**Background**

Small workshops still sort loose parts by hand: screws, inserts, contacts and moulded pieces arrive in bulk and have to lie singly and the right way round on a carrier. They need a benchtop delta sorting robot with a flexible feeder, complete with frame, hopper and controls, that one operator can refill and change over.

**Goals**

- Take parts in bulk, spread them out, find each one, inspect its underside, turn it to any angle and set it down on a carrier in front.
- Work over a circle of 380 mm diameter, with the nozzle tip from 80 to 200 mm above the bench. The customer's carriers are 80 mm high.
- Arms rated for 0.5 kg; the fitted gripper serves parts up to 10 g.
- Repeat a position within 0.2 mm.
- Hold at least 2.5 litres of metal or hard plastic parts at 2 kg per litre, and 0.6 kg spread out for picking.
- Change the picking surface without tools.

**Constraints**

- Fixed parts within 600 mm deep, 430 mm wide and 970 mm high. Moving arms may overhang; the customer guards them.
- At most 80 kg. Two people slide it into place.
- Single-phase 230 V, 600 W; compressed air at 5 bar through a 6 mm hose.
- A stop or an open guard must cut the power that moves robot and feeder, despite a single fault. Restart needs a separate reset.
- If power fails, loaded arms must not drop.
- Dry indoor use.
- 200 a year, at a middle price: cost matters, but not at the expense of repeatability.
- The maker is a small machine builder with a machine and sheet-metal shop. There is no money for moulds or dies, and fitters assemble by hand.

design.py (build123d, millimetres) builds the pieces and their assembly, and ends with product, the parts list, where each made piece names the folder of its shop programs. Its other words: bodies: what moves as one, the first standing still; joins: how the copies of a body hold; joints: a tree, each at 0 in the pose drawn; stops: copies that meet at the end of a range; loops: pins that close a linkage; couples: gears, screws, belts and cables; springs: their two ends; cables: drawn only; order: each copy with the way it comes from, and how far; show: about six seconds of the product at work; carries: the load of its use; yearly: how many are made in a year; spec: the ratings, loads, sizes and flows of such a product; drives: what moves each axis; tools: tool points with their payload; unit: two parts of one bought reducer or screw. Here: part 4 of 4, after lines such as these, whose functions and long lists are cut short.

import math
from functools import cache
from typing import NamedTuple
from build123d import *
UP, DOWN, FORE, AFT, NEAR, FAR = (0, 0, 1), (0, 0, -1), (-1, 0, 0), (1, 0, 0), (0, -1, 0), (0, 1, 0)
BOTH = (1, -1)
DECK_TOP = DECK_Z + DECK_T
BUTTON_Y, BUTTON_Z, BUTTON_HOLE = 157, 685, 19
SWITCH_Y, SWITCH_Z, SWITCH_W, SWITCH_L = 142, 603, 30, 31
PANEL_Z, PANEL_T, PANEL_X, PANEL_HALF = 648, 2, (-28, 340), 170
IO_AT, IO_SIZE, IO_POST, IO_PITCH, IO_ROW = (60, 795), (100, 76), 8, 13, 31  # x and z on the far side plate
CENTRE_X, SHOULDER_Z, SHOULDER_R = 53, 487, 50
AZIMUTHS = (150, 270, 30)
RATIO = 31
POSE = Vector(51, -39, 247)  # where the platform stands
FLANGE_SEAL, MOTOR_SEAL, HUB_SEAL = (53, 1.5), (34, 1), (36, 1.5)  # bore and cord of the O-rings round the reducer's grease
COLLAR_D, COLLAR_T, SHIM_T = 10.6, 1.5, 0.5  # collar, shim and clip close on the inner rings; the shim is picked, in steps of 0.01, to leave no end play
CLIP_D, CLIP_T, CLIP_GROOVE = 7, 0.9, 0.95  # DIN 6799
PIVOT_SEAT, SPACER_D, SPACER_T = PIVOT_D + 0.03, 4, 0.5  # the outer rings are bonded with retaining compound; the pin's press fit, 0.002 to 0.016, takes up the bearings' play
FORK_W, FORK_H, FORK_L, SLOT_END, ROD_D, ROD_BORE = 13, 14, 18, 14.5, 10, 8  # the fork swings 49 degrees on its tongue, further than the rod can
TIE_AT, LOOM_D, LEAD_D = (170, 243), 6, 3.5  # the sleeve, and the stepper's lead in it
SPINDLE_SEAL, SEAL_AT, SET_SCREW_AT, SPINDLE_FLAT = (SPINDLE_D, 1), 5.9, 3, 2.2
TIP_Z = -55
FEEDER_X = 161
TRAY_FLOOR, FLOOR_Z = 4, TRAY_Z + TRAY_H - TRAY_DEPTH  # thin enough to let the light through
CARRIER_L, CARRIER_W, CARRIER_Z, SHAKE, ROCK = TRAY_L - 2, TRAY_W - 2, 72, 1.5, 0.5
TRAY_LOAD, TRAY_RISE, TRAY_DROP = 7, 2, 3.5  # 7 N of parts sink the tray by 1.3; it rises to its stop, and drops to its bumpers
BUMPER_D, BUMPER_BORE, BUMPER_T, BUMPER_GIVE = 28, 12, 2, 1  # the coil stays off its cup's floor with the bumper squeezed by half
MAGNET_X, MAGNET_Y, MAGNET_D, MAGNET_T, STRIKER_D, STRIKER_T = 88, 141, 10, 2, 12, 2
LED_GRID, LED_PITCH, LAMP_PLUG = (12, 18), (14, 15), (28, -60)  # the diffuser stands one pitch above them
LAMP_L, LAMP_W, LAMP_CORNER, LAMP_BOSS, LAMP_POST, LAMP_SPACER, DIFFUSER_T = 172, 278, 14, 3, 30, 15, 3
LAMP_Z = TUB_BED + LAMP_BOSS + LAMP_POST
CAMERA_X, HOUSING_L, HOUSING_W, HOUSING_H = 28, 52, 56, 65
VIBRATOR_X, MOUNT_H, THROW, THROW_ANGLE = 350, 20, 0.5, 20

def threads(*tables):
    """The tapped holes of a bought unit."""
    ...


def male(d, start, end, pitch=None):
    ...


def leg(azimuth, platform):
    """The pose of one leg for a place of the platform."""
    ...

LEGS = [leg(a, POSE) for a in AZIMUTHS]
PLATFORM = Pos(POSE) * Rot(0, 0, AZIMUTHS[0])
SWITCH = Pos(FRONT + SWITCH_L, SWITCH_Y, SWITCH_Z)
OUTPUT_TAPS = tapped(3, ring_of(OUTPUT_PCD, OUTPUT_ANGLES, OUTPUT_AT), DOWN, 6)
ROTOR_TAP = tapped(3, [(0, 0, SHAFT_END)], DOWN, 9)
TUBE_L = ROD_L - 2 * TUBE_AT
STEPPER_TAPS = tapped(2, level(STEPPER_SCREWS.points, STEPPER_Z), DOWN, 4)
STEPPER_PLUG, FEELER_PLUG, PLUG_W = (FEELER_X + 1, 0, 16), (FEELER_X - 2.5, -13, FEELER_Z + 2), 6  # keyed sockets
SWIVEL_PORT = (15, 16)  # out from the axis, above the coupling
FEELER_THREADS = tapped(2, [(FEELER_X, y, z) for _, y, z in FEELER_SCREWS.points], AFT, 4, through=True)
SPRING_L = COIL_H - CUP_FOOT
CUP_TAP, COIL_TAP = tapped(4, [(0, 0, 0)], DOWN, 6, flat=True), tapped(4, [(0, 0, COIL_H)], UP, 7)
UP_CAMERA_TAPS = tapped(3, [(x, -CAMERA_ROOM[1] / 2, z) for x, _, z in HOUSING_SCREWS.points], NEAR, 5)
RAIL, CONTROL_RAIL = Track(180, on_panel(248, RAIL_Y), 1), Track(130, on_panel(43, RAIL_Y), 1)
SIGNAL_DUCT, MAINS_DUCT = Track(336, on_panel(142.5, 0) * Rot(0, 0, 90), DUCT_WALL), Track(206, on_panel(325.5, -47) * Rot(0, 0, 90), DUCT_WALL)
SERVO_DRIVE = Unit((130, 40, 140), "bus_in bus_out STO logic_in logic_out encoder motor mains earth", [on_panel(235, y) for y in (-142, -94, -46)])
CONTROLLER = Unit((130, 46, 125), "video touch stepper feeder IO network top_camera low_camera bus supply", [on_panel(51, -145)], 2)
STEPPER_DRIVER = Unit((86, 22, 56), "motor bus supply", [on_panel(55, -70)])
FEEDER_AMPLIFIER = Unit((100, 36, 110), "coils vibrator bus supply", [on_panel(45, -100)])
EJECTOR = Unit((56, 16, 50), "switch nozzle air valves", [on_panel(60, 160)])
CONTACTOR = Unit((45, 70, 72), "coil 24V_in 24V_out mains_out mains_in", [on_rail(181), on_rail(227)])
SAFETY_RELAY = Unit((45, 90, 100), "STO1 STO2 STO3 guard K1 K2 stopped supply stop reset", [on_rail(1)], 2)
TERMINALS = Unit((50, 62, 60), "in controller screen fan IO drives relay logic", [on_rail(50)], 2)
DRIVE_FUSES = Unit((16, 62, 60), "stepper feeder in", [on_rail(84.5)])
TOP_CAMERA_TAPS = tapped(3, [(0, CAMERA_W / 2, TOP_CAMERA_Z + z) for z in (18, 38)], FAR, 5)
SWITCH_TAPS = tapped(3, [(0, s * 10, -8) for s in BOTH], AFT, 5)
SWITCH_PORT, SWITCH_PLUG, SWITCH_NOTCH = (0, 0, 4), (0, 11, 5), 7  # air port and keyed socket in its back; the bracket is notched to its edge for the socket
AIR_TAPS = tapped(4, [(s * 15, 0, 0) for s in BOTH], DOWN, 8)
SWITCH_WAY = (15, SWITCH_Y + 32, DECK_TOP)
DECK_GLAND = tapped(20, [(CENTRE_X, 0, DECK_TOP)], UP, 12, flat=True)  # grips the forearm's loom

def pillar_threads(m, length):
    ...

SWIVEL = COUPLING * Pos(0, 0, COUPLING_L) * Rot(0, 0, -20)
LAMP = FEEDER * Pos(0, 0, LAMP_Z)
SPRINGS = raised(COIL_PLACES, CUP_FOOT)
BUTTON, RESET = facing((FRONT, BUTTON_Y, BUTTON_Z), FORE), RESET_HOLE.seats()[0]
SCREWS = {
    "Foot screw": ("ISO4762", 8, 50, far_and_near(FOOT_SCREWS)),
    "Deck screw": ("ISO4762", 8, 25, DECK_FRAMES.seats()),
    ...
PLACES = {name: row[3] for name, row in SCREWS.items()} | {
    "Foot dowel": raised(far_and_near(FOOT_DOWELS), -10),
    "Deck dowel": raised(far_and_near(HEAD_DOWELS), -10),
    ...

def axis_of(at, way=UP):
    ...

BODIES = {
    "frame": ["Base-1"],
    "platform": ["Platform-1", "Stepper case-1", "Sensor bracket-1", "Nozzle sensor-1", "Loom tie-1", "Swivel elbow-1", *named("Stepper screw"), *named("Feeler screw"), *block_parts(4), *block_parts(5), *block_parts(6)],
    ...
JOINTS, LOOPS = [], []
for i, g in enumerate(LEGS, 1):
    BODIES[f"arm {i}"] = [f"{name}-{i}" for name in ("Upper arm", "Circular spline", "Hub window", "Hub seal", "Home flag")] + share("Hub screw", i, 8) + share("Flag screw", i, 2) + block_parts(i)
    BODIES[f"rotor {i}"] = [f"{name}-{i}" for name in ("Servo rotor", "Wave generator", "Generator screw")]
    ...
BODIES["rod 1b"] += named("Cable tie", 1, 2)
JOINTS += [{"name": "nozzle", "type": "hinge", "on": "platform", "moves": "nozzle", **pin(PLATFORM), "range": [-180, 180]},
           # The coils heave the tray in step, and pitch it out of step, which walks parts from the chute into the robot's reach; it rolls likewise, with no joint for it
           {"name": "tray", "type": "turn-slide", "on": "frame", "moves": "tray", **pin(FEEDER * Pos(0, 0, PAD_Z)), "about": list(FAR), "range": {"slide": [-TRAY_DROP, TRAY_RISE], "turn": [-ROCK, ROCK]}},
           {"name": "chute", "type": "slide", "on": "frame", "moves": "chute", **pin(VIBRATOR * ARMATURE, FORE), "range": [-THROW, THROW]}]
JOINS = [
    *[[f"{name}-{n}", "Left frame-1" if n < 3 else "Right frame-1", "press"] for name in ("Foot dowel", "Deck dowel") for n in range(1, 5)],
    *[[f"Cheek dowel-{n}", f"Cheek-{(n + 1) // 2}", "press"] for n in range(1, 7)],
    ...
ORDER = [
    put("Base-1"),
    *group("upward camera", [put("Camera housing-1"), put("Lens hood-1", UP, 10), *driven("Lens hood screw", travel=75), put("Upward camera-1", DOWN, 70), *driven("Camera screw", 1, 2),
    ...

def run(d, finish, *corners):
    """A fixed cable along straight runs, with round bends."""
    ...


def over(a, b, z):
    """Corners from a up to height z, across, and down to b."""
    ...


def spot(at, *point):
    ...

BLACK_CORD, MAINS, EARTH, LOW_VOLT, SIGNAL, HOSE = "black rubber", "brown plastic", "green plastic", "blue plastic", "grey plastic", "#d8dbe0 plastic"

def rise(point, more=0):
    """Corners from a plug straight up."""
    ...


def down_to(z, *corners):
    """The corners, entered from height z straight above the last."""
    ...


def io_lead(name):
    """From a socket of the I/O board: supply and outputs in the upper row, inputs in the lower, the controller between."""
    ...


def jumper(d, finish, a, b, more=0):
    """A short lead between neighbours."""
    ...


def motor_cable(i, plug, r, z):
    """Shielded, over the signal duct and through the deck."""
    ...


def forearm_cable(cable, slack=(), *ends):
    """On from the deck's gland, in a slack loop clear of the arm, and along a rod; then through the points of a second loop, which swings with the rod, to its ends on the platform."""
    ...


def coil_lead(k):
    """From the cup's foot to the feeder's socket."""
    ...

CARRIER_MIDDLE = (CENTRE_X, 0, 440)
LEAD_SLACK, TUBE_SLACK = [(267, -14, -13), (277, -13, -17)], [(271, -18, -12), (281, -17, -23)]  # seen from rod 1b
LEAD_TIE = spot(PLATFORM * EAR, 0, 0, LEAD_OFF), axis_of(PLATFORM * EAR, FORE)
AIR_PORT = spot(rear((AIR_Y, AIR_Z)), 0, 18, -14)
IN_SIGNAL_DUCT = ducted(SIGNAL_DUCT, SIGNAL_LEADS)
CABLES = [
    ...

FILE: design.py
    jumper(4, LOW_VOLT, CONTACTOR.plug("24V_out", 0), CONTACTOR.plug("24V_in", 1)),
    jumper(4, LOW_VOLT, CONTACTOR.plug("24V_out", 1), DRIVE_FUSES.plug("in"), 6),
    jumper(3, LOW_VOLT, TERMINALS.plug("relay"), SAFETY_RELAY.plug("supply")),
    run(4, SIGNAL, spot(BUTTON, 0, 0, -30), *over((-20, BUTTON_Y, BUTTON_Z), SAFETY_RELAY.plug("stop"), 840)),
    run(4, SIGNAL, spot(RESET, 0, 0, -30), *over(spot(RESET, 0, 0, -45), SAFETY_RELAY.plug("reset"), 815)),
    jumper(4, SIGNAL, CONTROLLER.plug("stepper"), STEPPER_DRIVER.plug("bus"), 28),
    jumper(4, SIGNAL, CONTROLLER.plug("feeder"), FEEDER_AMPLIFIER.plug("bus"), 22),
    jumper(4, SIGNAL, CONTROLLER.plug("bus"), SERVO_DRIVE.plug("bus_in", 0)),
    *[jumper(4, SIGNAL, SERVO_DRIVE.plug("bus_out", i), SERVO_DRIVE.plug("bus_in", i + 1)) for i in range(2)],
    *[jumper(4, LOW_VOLT, SERVO_DRIVE.plug("logic_out", i), SERVO_DRIVE.plug("logic_in", i + 1)) for i in range(2)],
    *[motor_cable(i, plug, r, z) for i in range(3) for plug, r, z in (("encoder", -2, 836), ("motor", 6, 843))],
    *[run(3, finish, *io_lead(name), *down_to(io_lead(name)[-1].Z, *ends)[::-1]) for name, finish, ends in (
        ("valves", LOW_VOLT, [EJECTOR.plug("valves")]),
        ("held", SIGNAL, [*(spot(SWITCH * Pos(SWITCH_PLUG), x, 0, 0) for x in (5, 30)), *((SWITCH_WAY[0] - 2.5, SWITCH_WAY[1], z) for z in (SWITCH_Z + SWITCH_PLUG[2], 745)), (18, 156, 750)]))],
    run(6, HOSE, AIR_PORT, *over(AIR_PORT - Vector(20, 0, 0), (EJECTOR.plug("air").X, 130, 745), 849), *down_to(745, EJECTOR.plug("air"))[::-1]),
    run(4, HOSE, *over(EJECTOR.plug("switch"), (SWITCH_WAY[0] + 2, SWITCH_WAY[1], SWITCH_Z + 4), 730), spot(SWITCH, 54, 0, 4), spot(SWITCH, 32, 0, 4)),
    *IN_SIGNAL_DUCT[1:],
    forearm_cable(run(LOOM_D, BLACK_CORD, DECK_GLAND.points[0], CARRIER_MIDDLE)),  # the sleeve
    forearm_cable(run(LEAD_D, BLACK_CORD, *over(STEPPER_DRIVER.plug("motor"), CARRIER_MIDDLE, 735)), LEAD_SLACK, LEAD_TIE, (spot(PLATFORM, *STEPPER_PLUG), axis_of(PLATFORM, FORE))),
    forearm_cable(IN_SIGNAL_DUCT[0], LEAD_SLACK, LEAD_TIE, *[(spot(PLATFORM, *p),) for p in ((22.5, -3.5, 18.5), (15, -12.5, 21))], (spot(PLATFORM, *FEELER_PLUG), UP)),
    forearm_cable(run(4, HOSE, *rise(EJECTOR.plug("nozzle"), 20), (EJECTOR.plug("nozzle").X, 30, 762), (CENTRE_X, 0, 740), CARRIER_MIDDLE),
                  TUBE_SLACK, (spot(SWIVEL, SWIVEL_PORT[0], 0, SWIVEL_PORT[1]), axis_of(SWIVEL, FORE))),
    *[run(3, BLACK_CORD, *coil_lead(k)) for k in range(4)],
    run(3, BLACK_CORD, inner := spot(PLACES["Feeder socket"][1], 0, 0, -18), (FEEDER_X + LAMP_PLUG[0], inner.Y, inner.Z), spot(LAMP, *LAMP_PLUG, inner.Z - LAMP_Z), spot(LAMP, *LAMP_PLUG, 0)),
]


# ---------------------------------------------------------------- the product

def go(x, y, z, seconds, **more):
    angles = [leg(a, Vector(x, y, z - TIP_Z)).angle - g.angle for a, g in zip(AZIMUTHS, LEGS)]
    return {"move": {f"shoulder {i}": round(angle, 1) for i, angle in enumerate(angles, 1)} | more, "seconds": seconds}


def made(name, material, finish):
    return {name: {"folder": name.lower().replace(" ", "_"), "material": material, "finish": finish}}


def bought(name, what, finish, grams, **more):
    return {name: {"bought": what, "finish": finish, "grams": grams, **more}}


def female(d, pitch, length):
    return [{"male": False, "d": d, "pitch": pitch, "from": [0, 0, 0], "to": [0, 0, length]}]


AL, HARD_AL, STEEL, STAINLESS, BRASS, ACETAL = "aluminium 6061-T6", "aluminium 7075-T6", "steel DC01", "stainless steel 304", "brass C360", "acetal (POM)"
HARD_STEEL = "structural steel S355"
BLACK, POWDER, RED, CASE = "#1b1c1f anodised aluminium", "#18181a paint", "#a8181e anodised aluminium", "#1c1c1e plastic"
SERVO = "AC servo motor, 40 mm flange, 100 W, 200 V 1.1 A, 0.32 N m, 3000 rpm, with shaft seal and 23-bit absolute encoder"
REDUCER = "strain wave reducer, size 14 hat type, 30:1, with crossed roller bearing and Oldham coupling"
STEPPER = "hollow-shaft stepper motor, 20 mm, 24 V 0.6 A, 0.018 N m"
VOICE_COIL = "voice coil actuator 30 mm, 24 V, 10 N at 0.5 A, 15 N peak, 6.5 mm stroke, on flexures"
BEARING, PIVOT = "flanged ball bearing F689ZZ, 9 x 17 x 5", "flanged ball bearing MF63ZZ, 3 x 6 x 2.5"
LINEAR_FEEDER = "linear vibration motor (electromagnet on leaf springs), 24 V 15 W"
BRIGHT_SCREWS = ("Hub screw", "Keeper screw", "Flag screw", "Sensor screw", "Feeler screw", "Camera screw", "Hanger screw", "Earth screw")
PICK, CHECK, PLACE = (190, 50), (CAMERA_X, 0), (-70, -110)
PICK_Z = FLOOR_Z + 4

PIECES = {
    **{k: v for name in ("Base", "Left frame", "Right frame", "Deck", "Left side", "Right side", "Motor flange", "Feeder housing", "Camera housing", "Lens hood") for k, v in made(name, AL, BLACK).items()},
    **{k: v for name in ("Hood", "Rear panel", "Chute", "Chute back", "Bin end", "Bin front", "Bin side", "Camera bracket", "Switch bracket") for k, v in made(name, STEEL, POWDER).items()},
    **made("Bin hanger", HARD_STEEL, POWDER), **made("Bin post", HARD_STEEL, POWDER),
    **made("Cheek", AL, RED), **made("Tray frame", AL, RED), **made("Upper arm", HARD_AL, RED), **made("Cross shaft", HARD_AL, RED), **made("Fork", HARD_AL, RED), **made("Platform", HARD_AL, BLACK),
    **made("Home flag", STAINLESS, "stainless steel"), **made("Sensor bracket", STAINLESS, "stainless steel"), **made("Hub window", "acrylic", "clear"),
    **made("Nozzle holder", BRASS, "brass"), **made("Air coupling", BRASS, "brass"),
    **made("Tray", ACETAL, "white plastic"), **made("Diffuser", "acrylic", "white plastic"), **made("Tray spring", "spring steel", "steel"),
    **made("Electronics panel", "galvanised steel DX51D", "zinc steel"), **made("Backlight board", "FR4", "white plastic"), **made("IO board", "FR4", "green plastic"),
    **bought("Servo stator", SERVO, POWDER, 340), **bought("Servo rotor", SERVO, "steel", 115, threads=threads(ROTOR_TAP)), **bought("Servo bearing", SERVO, "steel", 7),
    **bought("Servo encoder", SERVO, CASE, 40),
    **bought("Flexspline", REDUCER, "steel", 190), **bought("Crossed rollers", REDUCER, "steel", 14), **bought("Wave generator", REDUCER, "steel", 50),
    **bought("Circular spline", REDUCER, "steel", 165, threads=threads(OUTPUT_TAPS)),
    **{name: {"bought": "ORING {}x{}".format(*seal)} for name, seal in {"Flange seal": FLANGE_SEAL, "Motor seal": MOTOR_SEAL, "Hub seal": HUB_SEAL, "Spindle seal": SPINDLE_SEAL}.items()},
    **bought("Home sensor", "slot photo sensor 24 V 15 mA, NPN", CASE, 5),
    **bought("Outer ring", BEARING, "steel", 3.1), **bought("Inner ring", BEARING, "steel", 1.8),
    "E-clip": {"bought": f"DIN6799 {CLIP_D}", "finish": "stainless steel"},
    **bought("Shaft shim", f"hardened bearing shim washer 9 x 11 x {SHIM_T}, in steps of 0.01", "steel", 0.12),
    **bought("Pivot outer ring", PIVOT, "steel", 0.23), **bought("Pivot inner ring", PIVOT, "steel", 0.1), **bought("Pivot spacer", f"bearing spacer washer 3 x 4 x {SPACER_T}", "steel", 0.02),
    **bought("Carbon rod", f"woven carbon fibre tube {ROD_D} x {ROD_BORE}, cut to {TUBE_L:g}", "#232426 plastic", 12.5, material="carbon fibre"),
    **bought("Cable tie", "nylon cable tie 2.5 x 100", CASE, 0.2, material="PA6", flexible=True), **bought("Loom tie", "nylon cable tie 2.5 x 100", CASE, 0.2, material="PA6", flexible=True),
    **bought("Stepper case", STEPPER, CASE, 48, threads=threads(STEPPER_TAPS)), **bought("Stepper rotor", STEPPER, "steel", 14),
    **bought("Nozzle", "sprung vacuum nozzle M5, at most 11 mm wide", "#1f9a6c plastic", 2, threads=[male(5, (0, 0, 0), (0, 0, 3.5))]), **bought("Nozzle needle", "sprung vacuum nozzle M5, at most 11 mm wide", "steel", 0.4),
    **bought("Suction cup", "suction cup 6 mm", BLACK_CORD, 0.1, material="rubber NBR"),
    **bought("Swivel stem", "rotary push-in elbow M5, 4 mm tube", "steel", 2.5, threads=[male(5, (0, 0, 0), (0, 0, -3.5))]), **bought("Swivel elbow", "rotary push-in elbow M5, 4 mm tube", "white plastic", 3),
    **bought("Nozzle sensor", "inductive proximity sensor 24 V 10 mA, NPN, range 2.5 mm", "#9a9da2 plastic", 2, threads=threads(FEELER_THREADS)),
    **bought("Magnet cup", VOICE_COIL, "steel", 75, threads=threads(CUP_TAP)), **bought("Voice coil", VOICE_COIL, "copper", 20, threads=threads(COIL_TAP)),
    **bought("Tray bumper", f"self-adhesive rubber washer {BUMPER_BORE} x {BUMPER_D} x {BUMPER_T}, 70 Shore A", BLACK_CORD, 1.2, material="rubber NBR"),
    "Tray magnet": {"bought": f"MAGNET {MAGNET_D}x{MAGNET_T}"}, **bought("Striker", "steel counter disc for magnets 12 x 2, countersunk M3", "zinc steel", 1.4),
    **bought("Cable clamp", "self-adhesive flat cable clamp 26 mm", CASE, 1.5, material="PA6"),
    **bought("Upward camera", "USB camera module with lens, 5 V 2 W", CASE, 70, threads=threads(UP_CAMERA_TAPS)),
    **bought("Downward camera", "USB camera 29 mm with C-mount lens, 5 V 3 W", CASE, 130, threads=threads(TOP_CAMERA_TAPS)),
    **bought("Ring light", "ring light 44 mm, white LEDs, 24 V 2 W", "white plastic", 12), **bought("Cover glass", "optical window 46 x 2", "clear", 8, material="glass"),
    **bought("Bar light", "bar light 150 mm, white LEDs, 24 V 5 W", BLACK, 260),
    **bought("Vibrator", LINEAR_FEEDER, "#c9c3ae paint", 2200), **bought("Vibrator bar", LINEAR_FEEDER, "aluminium", 220),
    **bought("Rubber mount", "rubber bobbin mount 20 x 20, M5 studs", BLACK_CORD, 16, threads=[male(5, (0, 0, 0), (0, 0, -8)), male(5, (0, 0, MOUNT_H), (0, 0, MOUNT_H + 13))]),
    **bought("Screen", "open-frame touch monitor 12 inch, 24 V 12 W", "#0d0e12 plastic", 1200),
    **bought("Stop button", "latching stop push button 19 mm, two NC contacts 24 V 3 A", "stainless steel", 30, threads=[male(BUTTON_HOLE, (0, 0, 0), (0, 0, -16), 1)]),
    **bought("Reset button", "momentary push button 19 mm, one NO contact 24 V 3 A", "stainless steel", 25, threads=[male(BUTTON_HOLE, (0, 0, 0), (0, 0, -18), 1)]),
    **bought("Vacuum switch", "digital vacuum switch 30 mm, 24 V 40 mA", "#b9b6b0 plastic", 45, threads=threads(SWITCH_TAPS)),
    **bought("Servo drive", "EtherCAT servo drive 230 V 100 W, 1.6 A, 5.8 A peak, with a separate 24 V 0.25 A control supply, two-channel STO and a dynamic brake that shorts the windings", "#3a3d42 plastic", 780),
    **bought("Controller", "fanless vision and motion controller 24 V 30 W, EtherCAT", "aluminium", 1300),
    **bought("Stepper driver", "stepper driver 24 V 2.2 A", CASE, 100),
    **bought("Power supply", "enclosed power supply 230 V to 24 V 8.4 A 200 W, 104 x 62 x 40", "aluminium", 320),
    **bought("Feeder amplifier", "five-channel voice coil amplifier 24 V, 3 A, 4 A peak", "aluminium", 380),
    **bought("Ejector", "vacuum ejector with filter, supply and blow-off valves 24 V 1 W", "#d5d6d2 plastic", 90),
    **bought("Rail", f"top-hat rail 35 x 7.5, cut to {RAIL.length}", "zinc steel", 61), **bought("Control rail", f"top-hat rail 35 x 7.5, cut to {CONTROL_RAIL.length}", "zinc steel", 44),
    **bought("Signal duct", f"slotted wiring duct 25 x 60, cut to {SIGNAL_DUCT.length}", "#8d9096 plastic", 75, material="PVC"),
    **bought("Mains duct", f"slotted wiring duct 25 x 60, cut to {MAINS_DUCT.length}", "#8d9096 plastic", 46, material="PVC"),
    **bought("Breaker", "two-pole circuit breaker 230 V 6 A, rail clip", "white plastic", 220),
    **bought("Contactor", "three-pole contactor 230 V 9 A, with mirror contact, 24 V coil, rail clip", "#8d9096 plastic", 300),
    **bought("Safety relay", "two-channel safety relay 24 V, with monitored reset and contactor feedback, rail clip", "yellow plastic", 260),
    **bought("Terminal block", "seven-way fuse terminal block 24 V 16 A, rail clip", "#8d9096 plastic", 120), **bought("Drive fuses", "two-way fuse terminal block 24 V 10 A, rail clip", "#8d9096 plastic", 40),
    **bought("Mains block", "two-pole distribution terminal block 230 V 16 A, rail clip", "#8d9096 plastic", 40), **bought("Earth block", "twelve-way earth terminal block, rail clip", "green plastic", 90),
    **bought("Fan", "fan 80 x 25, 24 V 2 W", CASE, 80), **bought("Fan guard", "wire finger guard for an 80 mm fan", "chrome", 14),
    **bought("Mains inlet", "IEC C14 inlet 250 V 6 A with switch, fuse and filter", CASE, 70),
    **bought("Network socket", "RJ45 panel socket M20", CASE, 20, threads=[male(20, (0, 0, 0), (0, 0, -18), 1.5)]),
    **bought("Guard socket", "8-pole panel socket M16 for guard and line signals", "steel", 20, threads=[male(16, (0, 0, 0), (0, 0, -18), 1.5)]),
    **bought("Feeder socket", "8-pole panel socket M16, keyed, 24 V 4 A", "steel", 20, threads=[male(16, (0, 0, 0), (0, 0, -18))]),
    **bought("Cable gland", "multi-hole cable gland M20", CASE, 12, threads=[male(20, (0, 0, 0), (0, 0, -9))]),
    **bought("Split gland", "split multi-hole cable gland M25", CASE, 18, threads=[male(25, (0, 0, 0), (0, 0, -9))]),
    **bought("Earth lug", "crimp ring lug DIN 46237, M4, 1.5 mm2", "zinc steel", 0.8, material="copper"),
    **bought("Air unit", "air filter regulator with bowl guard, 6 mm push-in", "#77787c plastic", 320, threads=threads(AIR_TAPS)),
    **bought("Earth washer", "toothed lock washer DIN 6798 A, M4", "zinc steel", 0.1), **bought("Grommet", "cable grommet for a 12 mm hole", BLACK_CORD, 0.5, material="rubber NBR"),
    **bought("Button nut", "panel nut M19 x 1", "steel", 3, threads=female(BUTTON_HOLE, 1, 3)), **bought("Gland nut", "panel nut M20 x 1.5", "steel", 5, threads=female(20, 1.5, 4)),
    **bought("Socket nut", "panel nut M16 x 1.5", "steel", 3, threads=female(16, 1.5, 3)),
    **bought("Lamp pillar", f"hex pillar M3 x {LAMP_POST}, male and female", "brass", 6, threads=pillar_threads(3, LAMP_POST)),
    **bought("Lamp spacer", f"nylon spacer 3.2 x 6 x {LAMP_SPACER}", "white plastic", 0.3, material="PA6"),
    **bought("Board standoff", f"hex pillar M3 x {IO_POST}, male and female", "brass", 2, threads=pillar_threads(3, IO_POST)),
    **bought("Panel pillar", "hex pillar M4 x 8, male and female", "brass", 3, threads=pillar_threads(4, PANEL_Z - DECK_TOP)),
    **{name: {"bought": what} for name, what in {
        "Foot dowel": "ISO2338 6x20", "Deck dowel": "ISO2338 6x20", "Cheek dowel": "ISO2338 5x16", "Tray dowel": "ISO2338 3x8", "Pivot pin": "ISO2338 3x14",
        "Chute stud": "STUD M4x20", "Earth stud": "STUD M4x12", "Hanger washer": "ISO7089 M5", "Mount nut": "ISO7040 M5", "Chute nut": "ISO10511 M4", "Screen nut": "ISO4032 M3",
        "Inlet nut": "ISO4032 M3", "Earth nut": "ISO4032 M4", "Hanger nut": "CLINCH M5", "Hood nut": "CLINCH M4", "Flange nut": "CLINCH M4",
        "Unit nut": "CLINCH M4", "Fan nut": "ISO10511 M4", "Tray insert": "INSERT M3x4"}.items()},
    "Screen stud": {"bought": "STUD M3x10", "finish": POWDER},
    **{name: {"bought": f"{standard} M{m}x{length}", "finish": "stainless steel" if name in BRIGHT_SCREWS else "blackened steel"} for name, (standard, m, length, _) in SCREWS.items()},
}

product = {
    "name": "Benchtop delta sorting robot with flexible feeder",
    "yearly": 200,
    "pieces": PIECES,
    "bodies": BODIES,
    "joins": JOINS,
    "joints": JOINTS,
    "loops": LOOPS,
    # The flexspline is fixed and the circular spline turns the arm: 30 + 1 to 1, in the motor's sense
    "couples": [{"follows": f"rotor {i}", "drive": f"shoulder {i}", "ratio": RATIO, "between": [f"Wave generator-{i}", f"Circular spline-{i}"], "unit": True} for i in (1, 2, 3)],
    "stops": [{"joint": "tray.slide", "at": -TRAY_DROP, "between": ["Tray frame-1", "Tray bumper-1"]}, {"joint": "tray.slide", "at": TRAY_RISE, "between": ["Voice coil-1", "Magnet cup-1"]},
              *[{"joint": "chute", "at": s * THROW, "between": ["Vibrator bar-1", "Vibrator-1"]} for s in BOTH]],
    "carries": [{"on": ["Tray-1"], "newtons": TRAY_LOAD}],
    "springs": [{"copy": f"Tray spring-{n}", "from": ["frame", list(at.position)], "to": ["tray", list(spot(at, 0, 0, SPRING_L))]} for n, at in enumerate(SPRINGS, 1)],
    # The shoulders' ratings are the reducer's; the motor could give 7 and 20 N m.
    # Without power the shorted windings stop the arms, and friction holds them: reducer and shaft seal take some 2.5 N m to turn back, against 0.8 from arms and platform, 1.8 with the rated load.
    # That is too thin to rely on: before release each servo must get a holding brake, which the model lacks.
    "drives": [*[{"joint": f"shoulder {i}", "by": [f"Servo stator-{i}", f"Servo rotor-{i}"], "rated": 4, "peak": 9, "speed": 580} for i in (1, 2, 3)],
               {"joint": "nozzle", "by": ["Stepper case-1", "Stepper rotor-1"], "rated": 0.015, "peak": 0.018, "speed": 1800},
               # Four coils of 10 N, 15 at the peak: in step for heave, the rear pair against the front pair for pitch
               {"joint": "tray.slide", "with": "tray.turn", "by": ["Magnet cup-1", "Voice coil-1"], "rated": 40, "peak": 60, "speed": 220},
               {"joint": "tray.turn", "with": "tray.slide", "by": ["Magnet cup-3", "Voice coil-3"], "rated": 2.8, "peak": 4.2, "speed": 180},
               {"joint": "chute", "by": ["Vibrator-1", "Vibrator bar-1"], "rated": 40, "peak": 60, "speed": 300}],
    # The rating is the arms', at the holder's M5 port, where a 25 mm cup pulls 39 N. The 6 mm cup that is fitted pulls 1.4 N, for parts to 10 g.
    # The controller keeps the tip inside the 380 circle, where the rods swing 37 degrees. Pushed further by hand, a rod leans on its block at 43, where the spigot backs it, before its fork binds.
    "tools": [{"on": "Nozzle holder-1", "at": list(POSE + Vector(0, 0, TIP_Z)), "payload_kg": 0.5}],
    # Rails: 230 V 2.6 A from the inlet and its 6 A fuse through the breaker to the power supply and, by both contactors in series and the mains block, to the three servo drives.
    #   24 V 7.9 A of the power supply's 8.4, through the terminal block's fuses: controller 1.3 A (fuse 2 A), screen 0.5 (1), fan 0.1 (0.5), I/O board 1.2 (2),
    #   the servo drives' control supply 0.8 (2), in and out of each drive, safety relay and contactor coils 0.4 (1),
    #   and 3.6 (6.3) by the third pole of both contactors to the drive fuses: stepper driver 0.6 (1), feeder amplifier 3 (4).
    # Earth: from the inlet to the earth block, and from there a lead on a terminal of its own to power supply, each servo drive, hood, rear panel, electronics panel, deck and each side.
    #   The motors are earthed by a core of their cables. Each lug lies on a toothed washer, on metal that is masked from the coat.
    # Stop: stop button and guard socket open both channels of the safety relay. It drops the servo drives' STO inputs and both contactors, so that servos, stepper, voice coils and vibrator
    #   lose power, and it tells the controller by an input of the I/O board. Only the reset button arms it again, and only if both mirror contacts have closed.
    #   The drives' control supply lies ahead of the contactors: encoders and EtherCAT run on through a stop, and the arms are homed only after the mains were off.
    # Homing: an arm whose sensor is dark goes down, and one whose sensor is lit goes up, to the flag's one edge.
    # Servo 1 to 3: one cable for the motor and one for the encoder, from its drive. EtherCAT runs from the controller in and out of each drive.
    # Nozzle stepper: from the stepper driver, down the middle of the carrier, along rod 1b and through a tie on the platform to its socket. Its home sensor's lead and the air tube lie
    #   beside it in one sleeve as far as the rod's lower tie; there the three are drawn on one line, and a cable of several cores as one
    # Home sensors and vacuum switch: inputs of the I/O board. Ejector valves, each bar light, backlight and ring light: its outputs. Fan: terminal block.
    # Voice coils and vibrator: feeder amplifier, through the split gland and down the near frame to their sockets. Each camera, the screen's video and its touch: a socket of the controller.
    "cables": CABLES,
    "order": ORDER,
    "show": [{"move": {"chute": THROW, "tray.slide": SHAKE}, "seconds": 0.15}, {"move": {"chute": -THROW, "tray.slide": -SHAKE}, "seconds": 0.15}, {"move": {"chute": 0, "tray.slide": 0}, "seconds": 0.15},
             {"move": {"tray.turn": ROCK}, "seconds": 0.1}, {"move": {"tray.turn": -ROCK}, "seconds": 0.1}, {"move": {"tray.turn": 0}, "seconds": 0.1},
             go(*PICK, 165, 0.9), go(*PICK, PICK_Z, 0.5), go(*PICK, 165, 0.4), go(*CHECK, 160, 0.8, nozzle=-90), {"move": {"nozzle": 135}, "seconds": 0.5},
             go(*PLACE, 165, 0.8), go(*PLACE, 70, 0.5), go(*PLACE, 165, 0.4), go(POSE.X, POSE.Y, POSE.Z + TIP_Z, 0.8, nozzle=0)],
    "spec": {"grams": 65000, "volts": 230, "watts": 600,
             "flows": [{"of": "air", "bar": 1, "in": list(POSE + Vector(0, 0, TIP_Z + 0.5)), "out": list(spot(SWIVEL, SWIVEL_PORT[0] - 1, 0, SWIVEL_PORT[1])), "bore": 1.2}]},
}
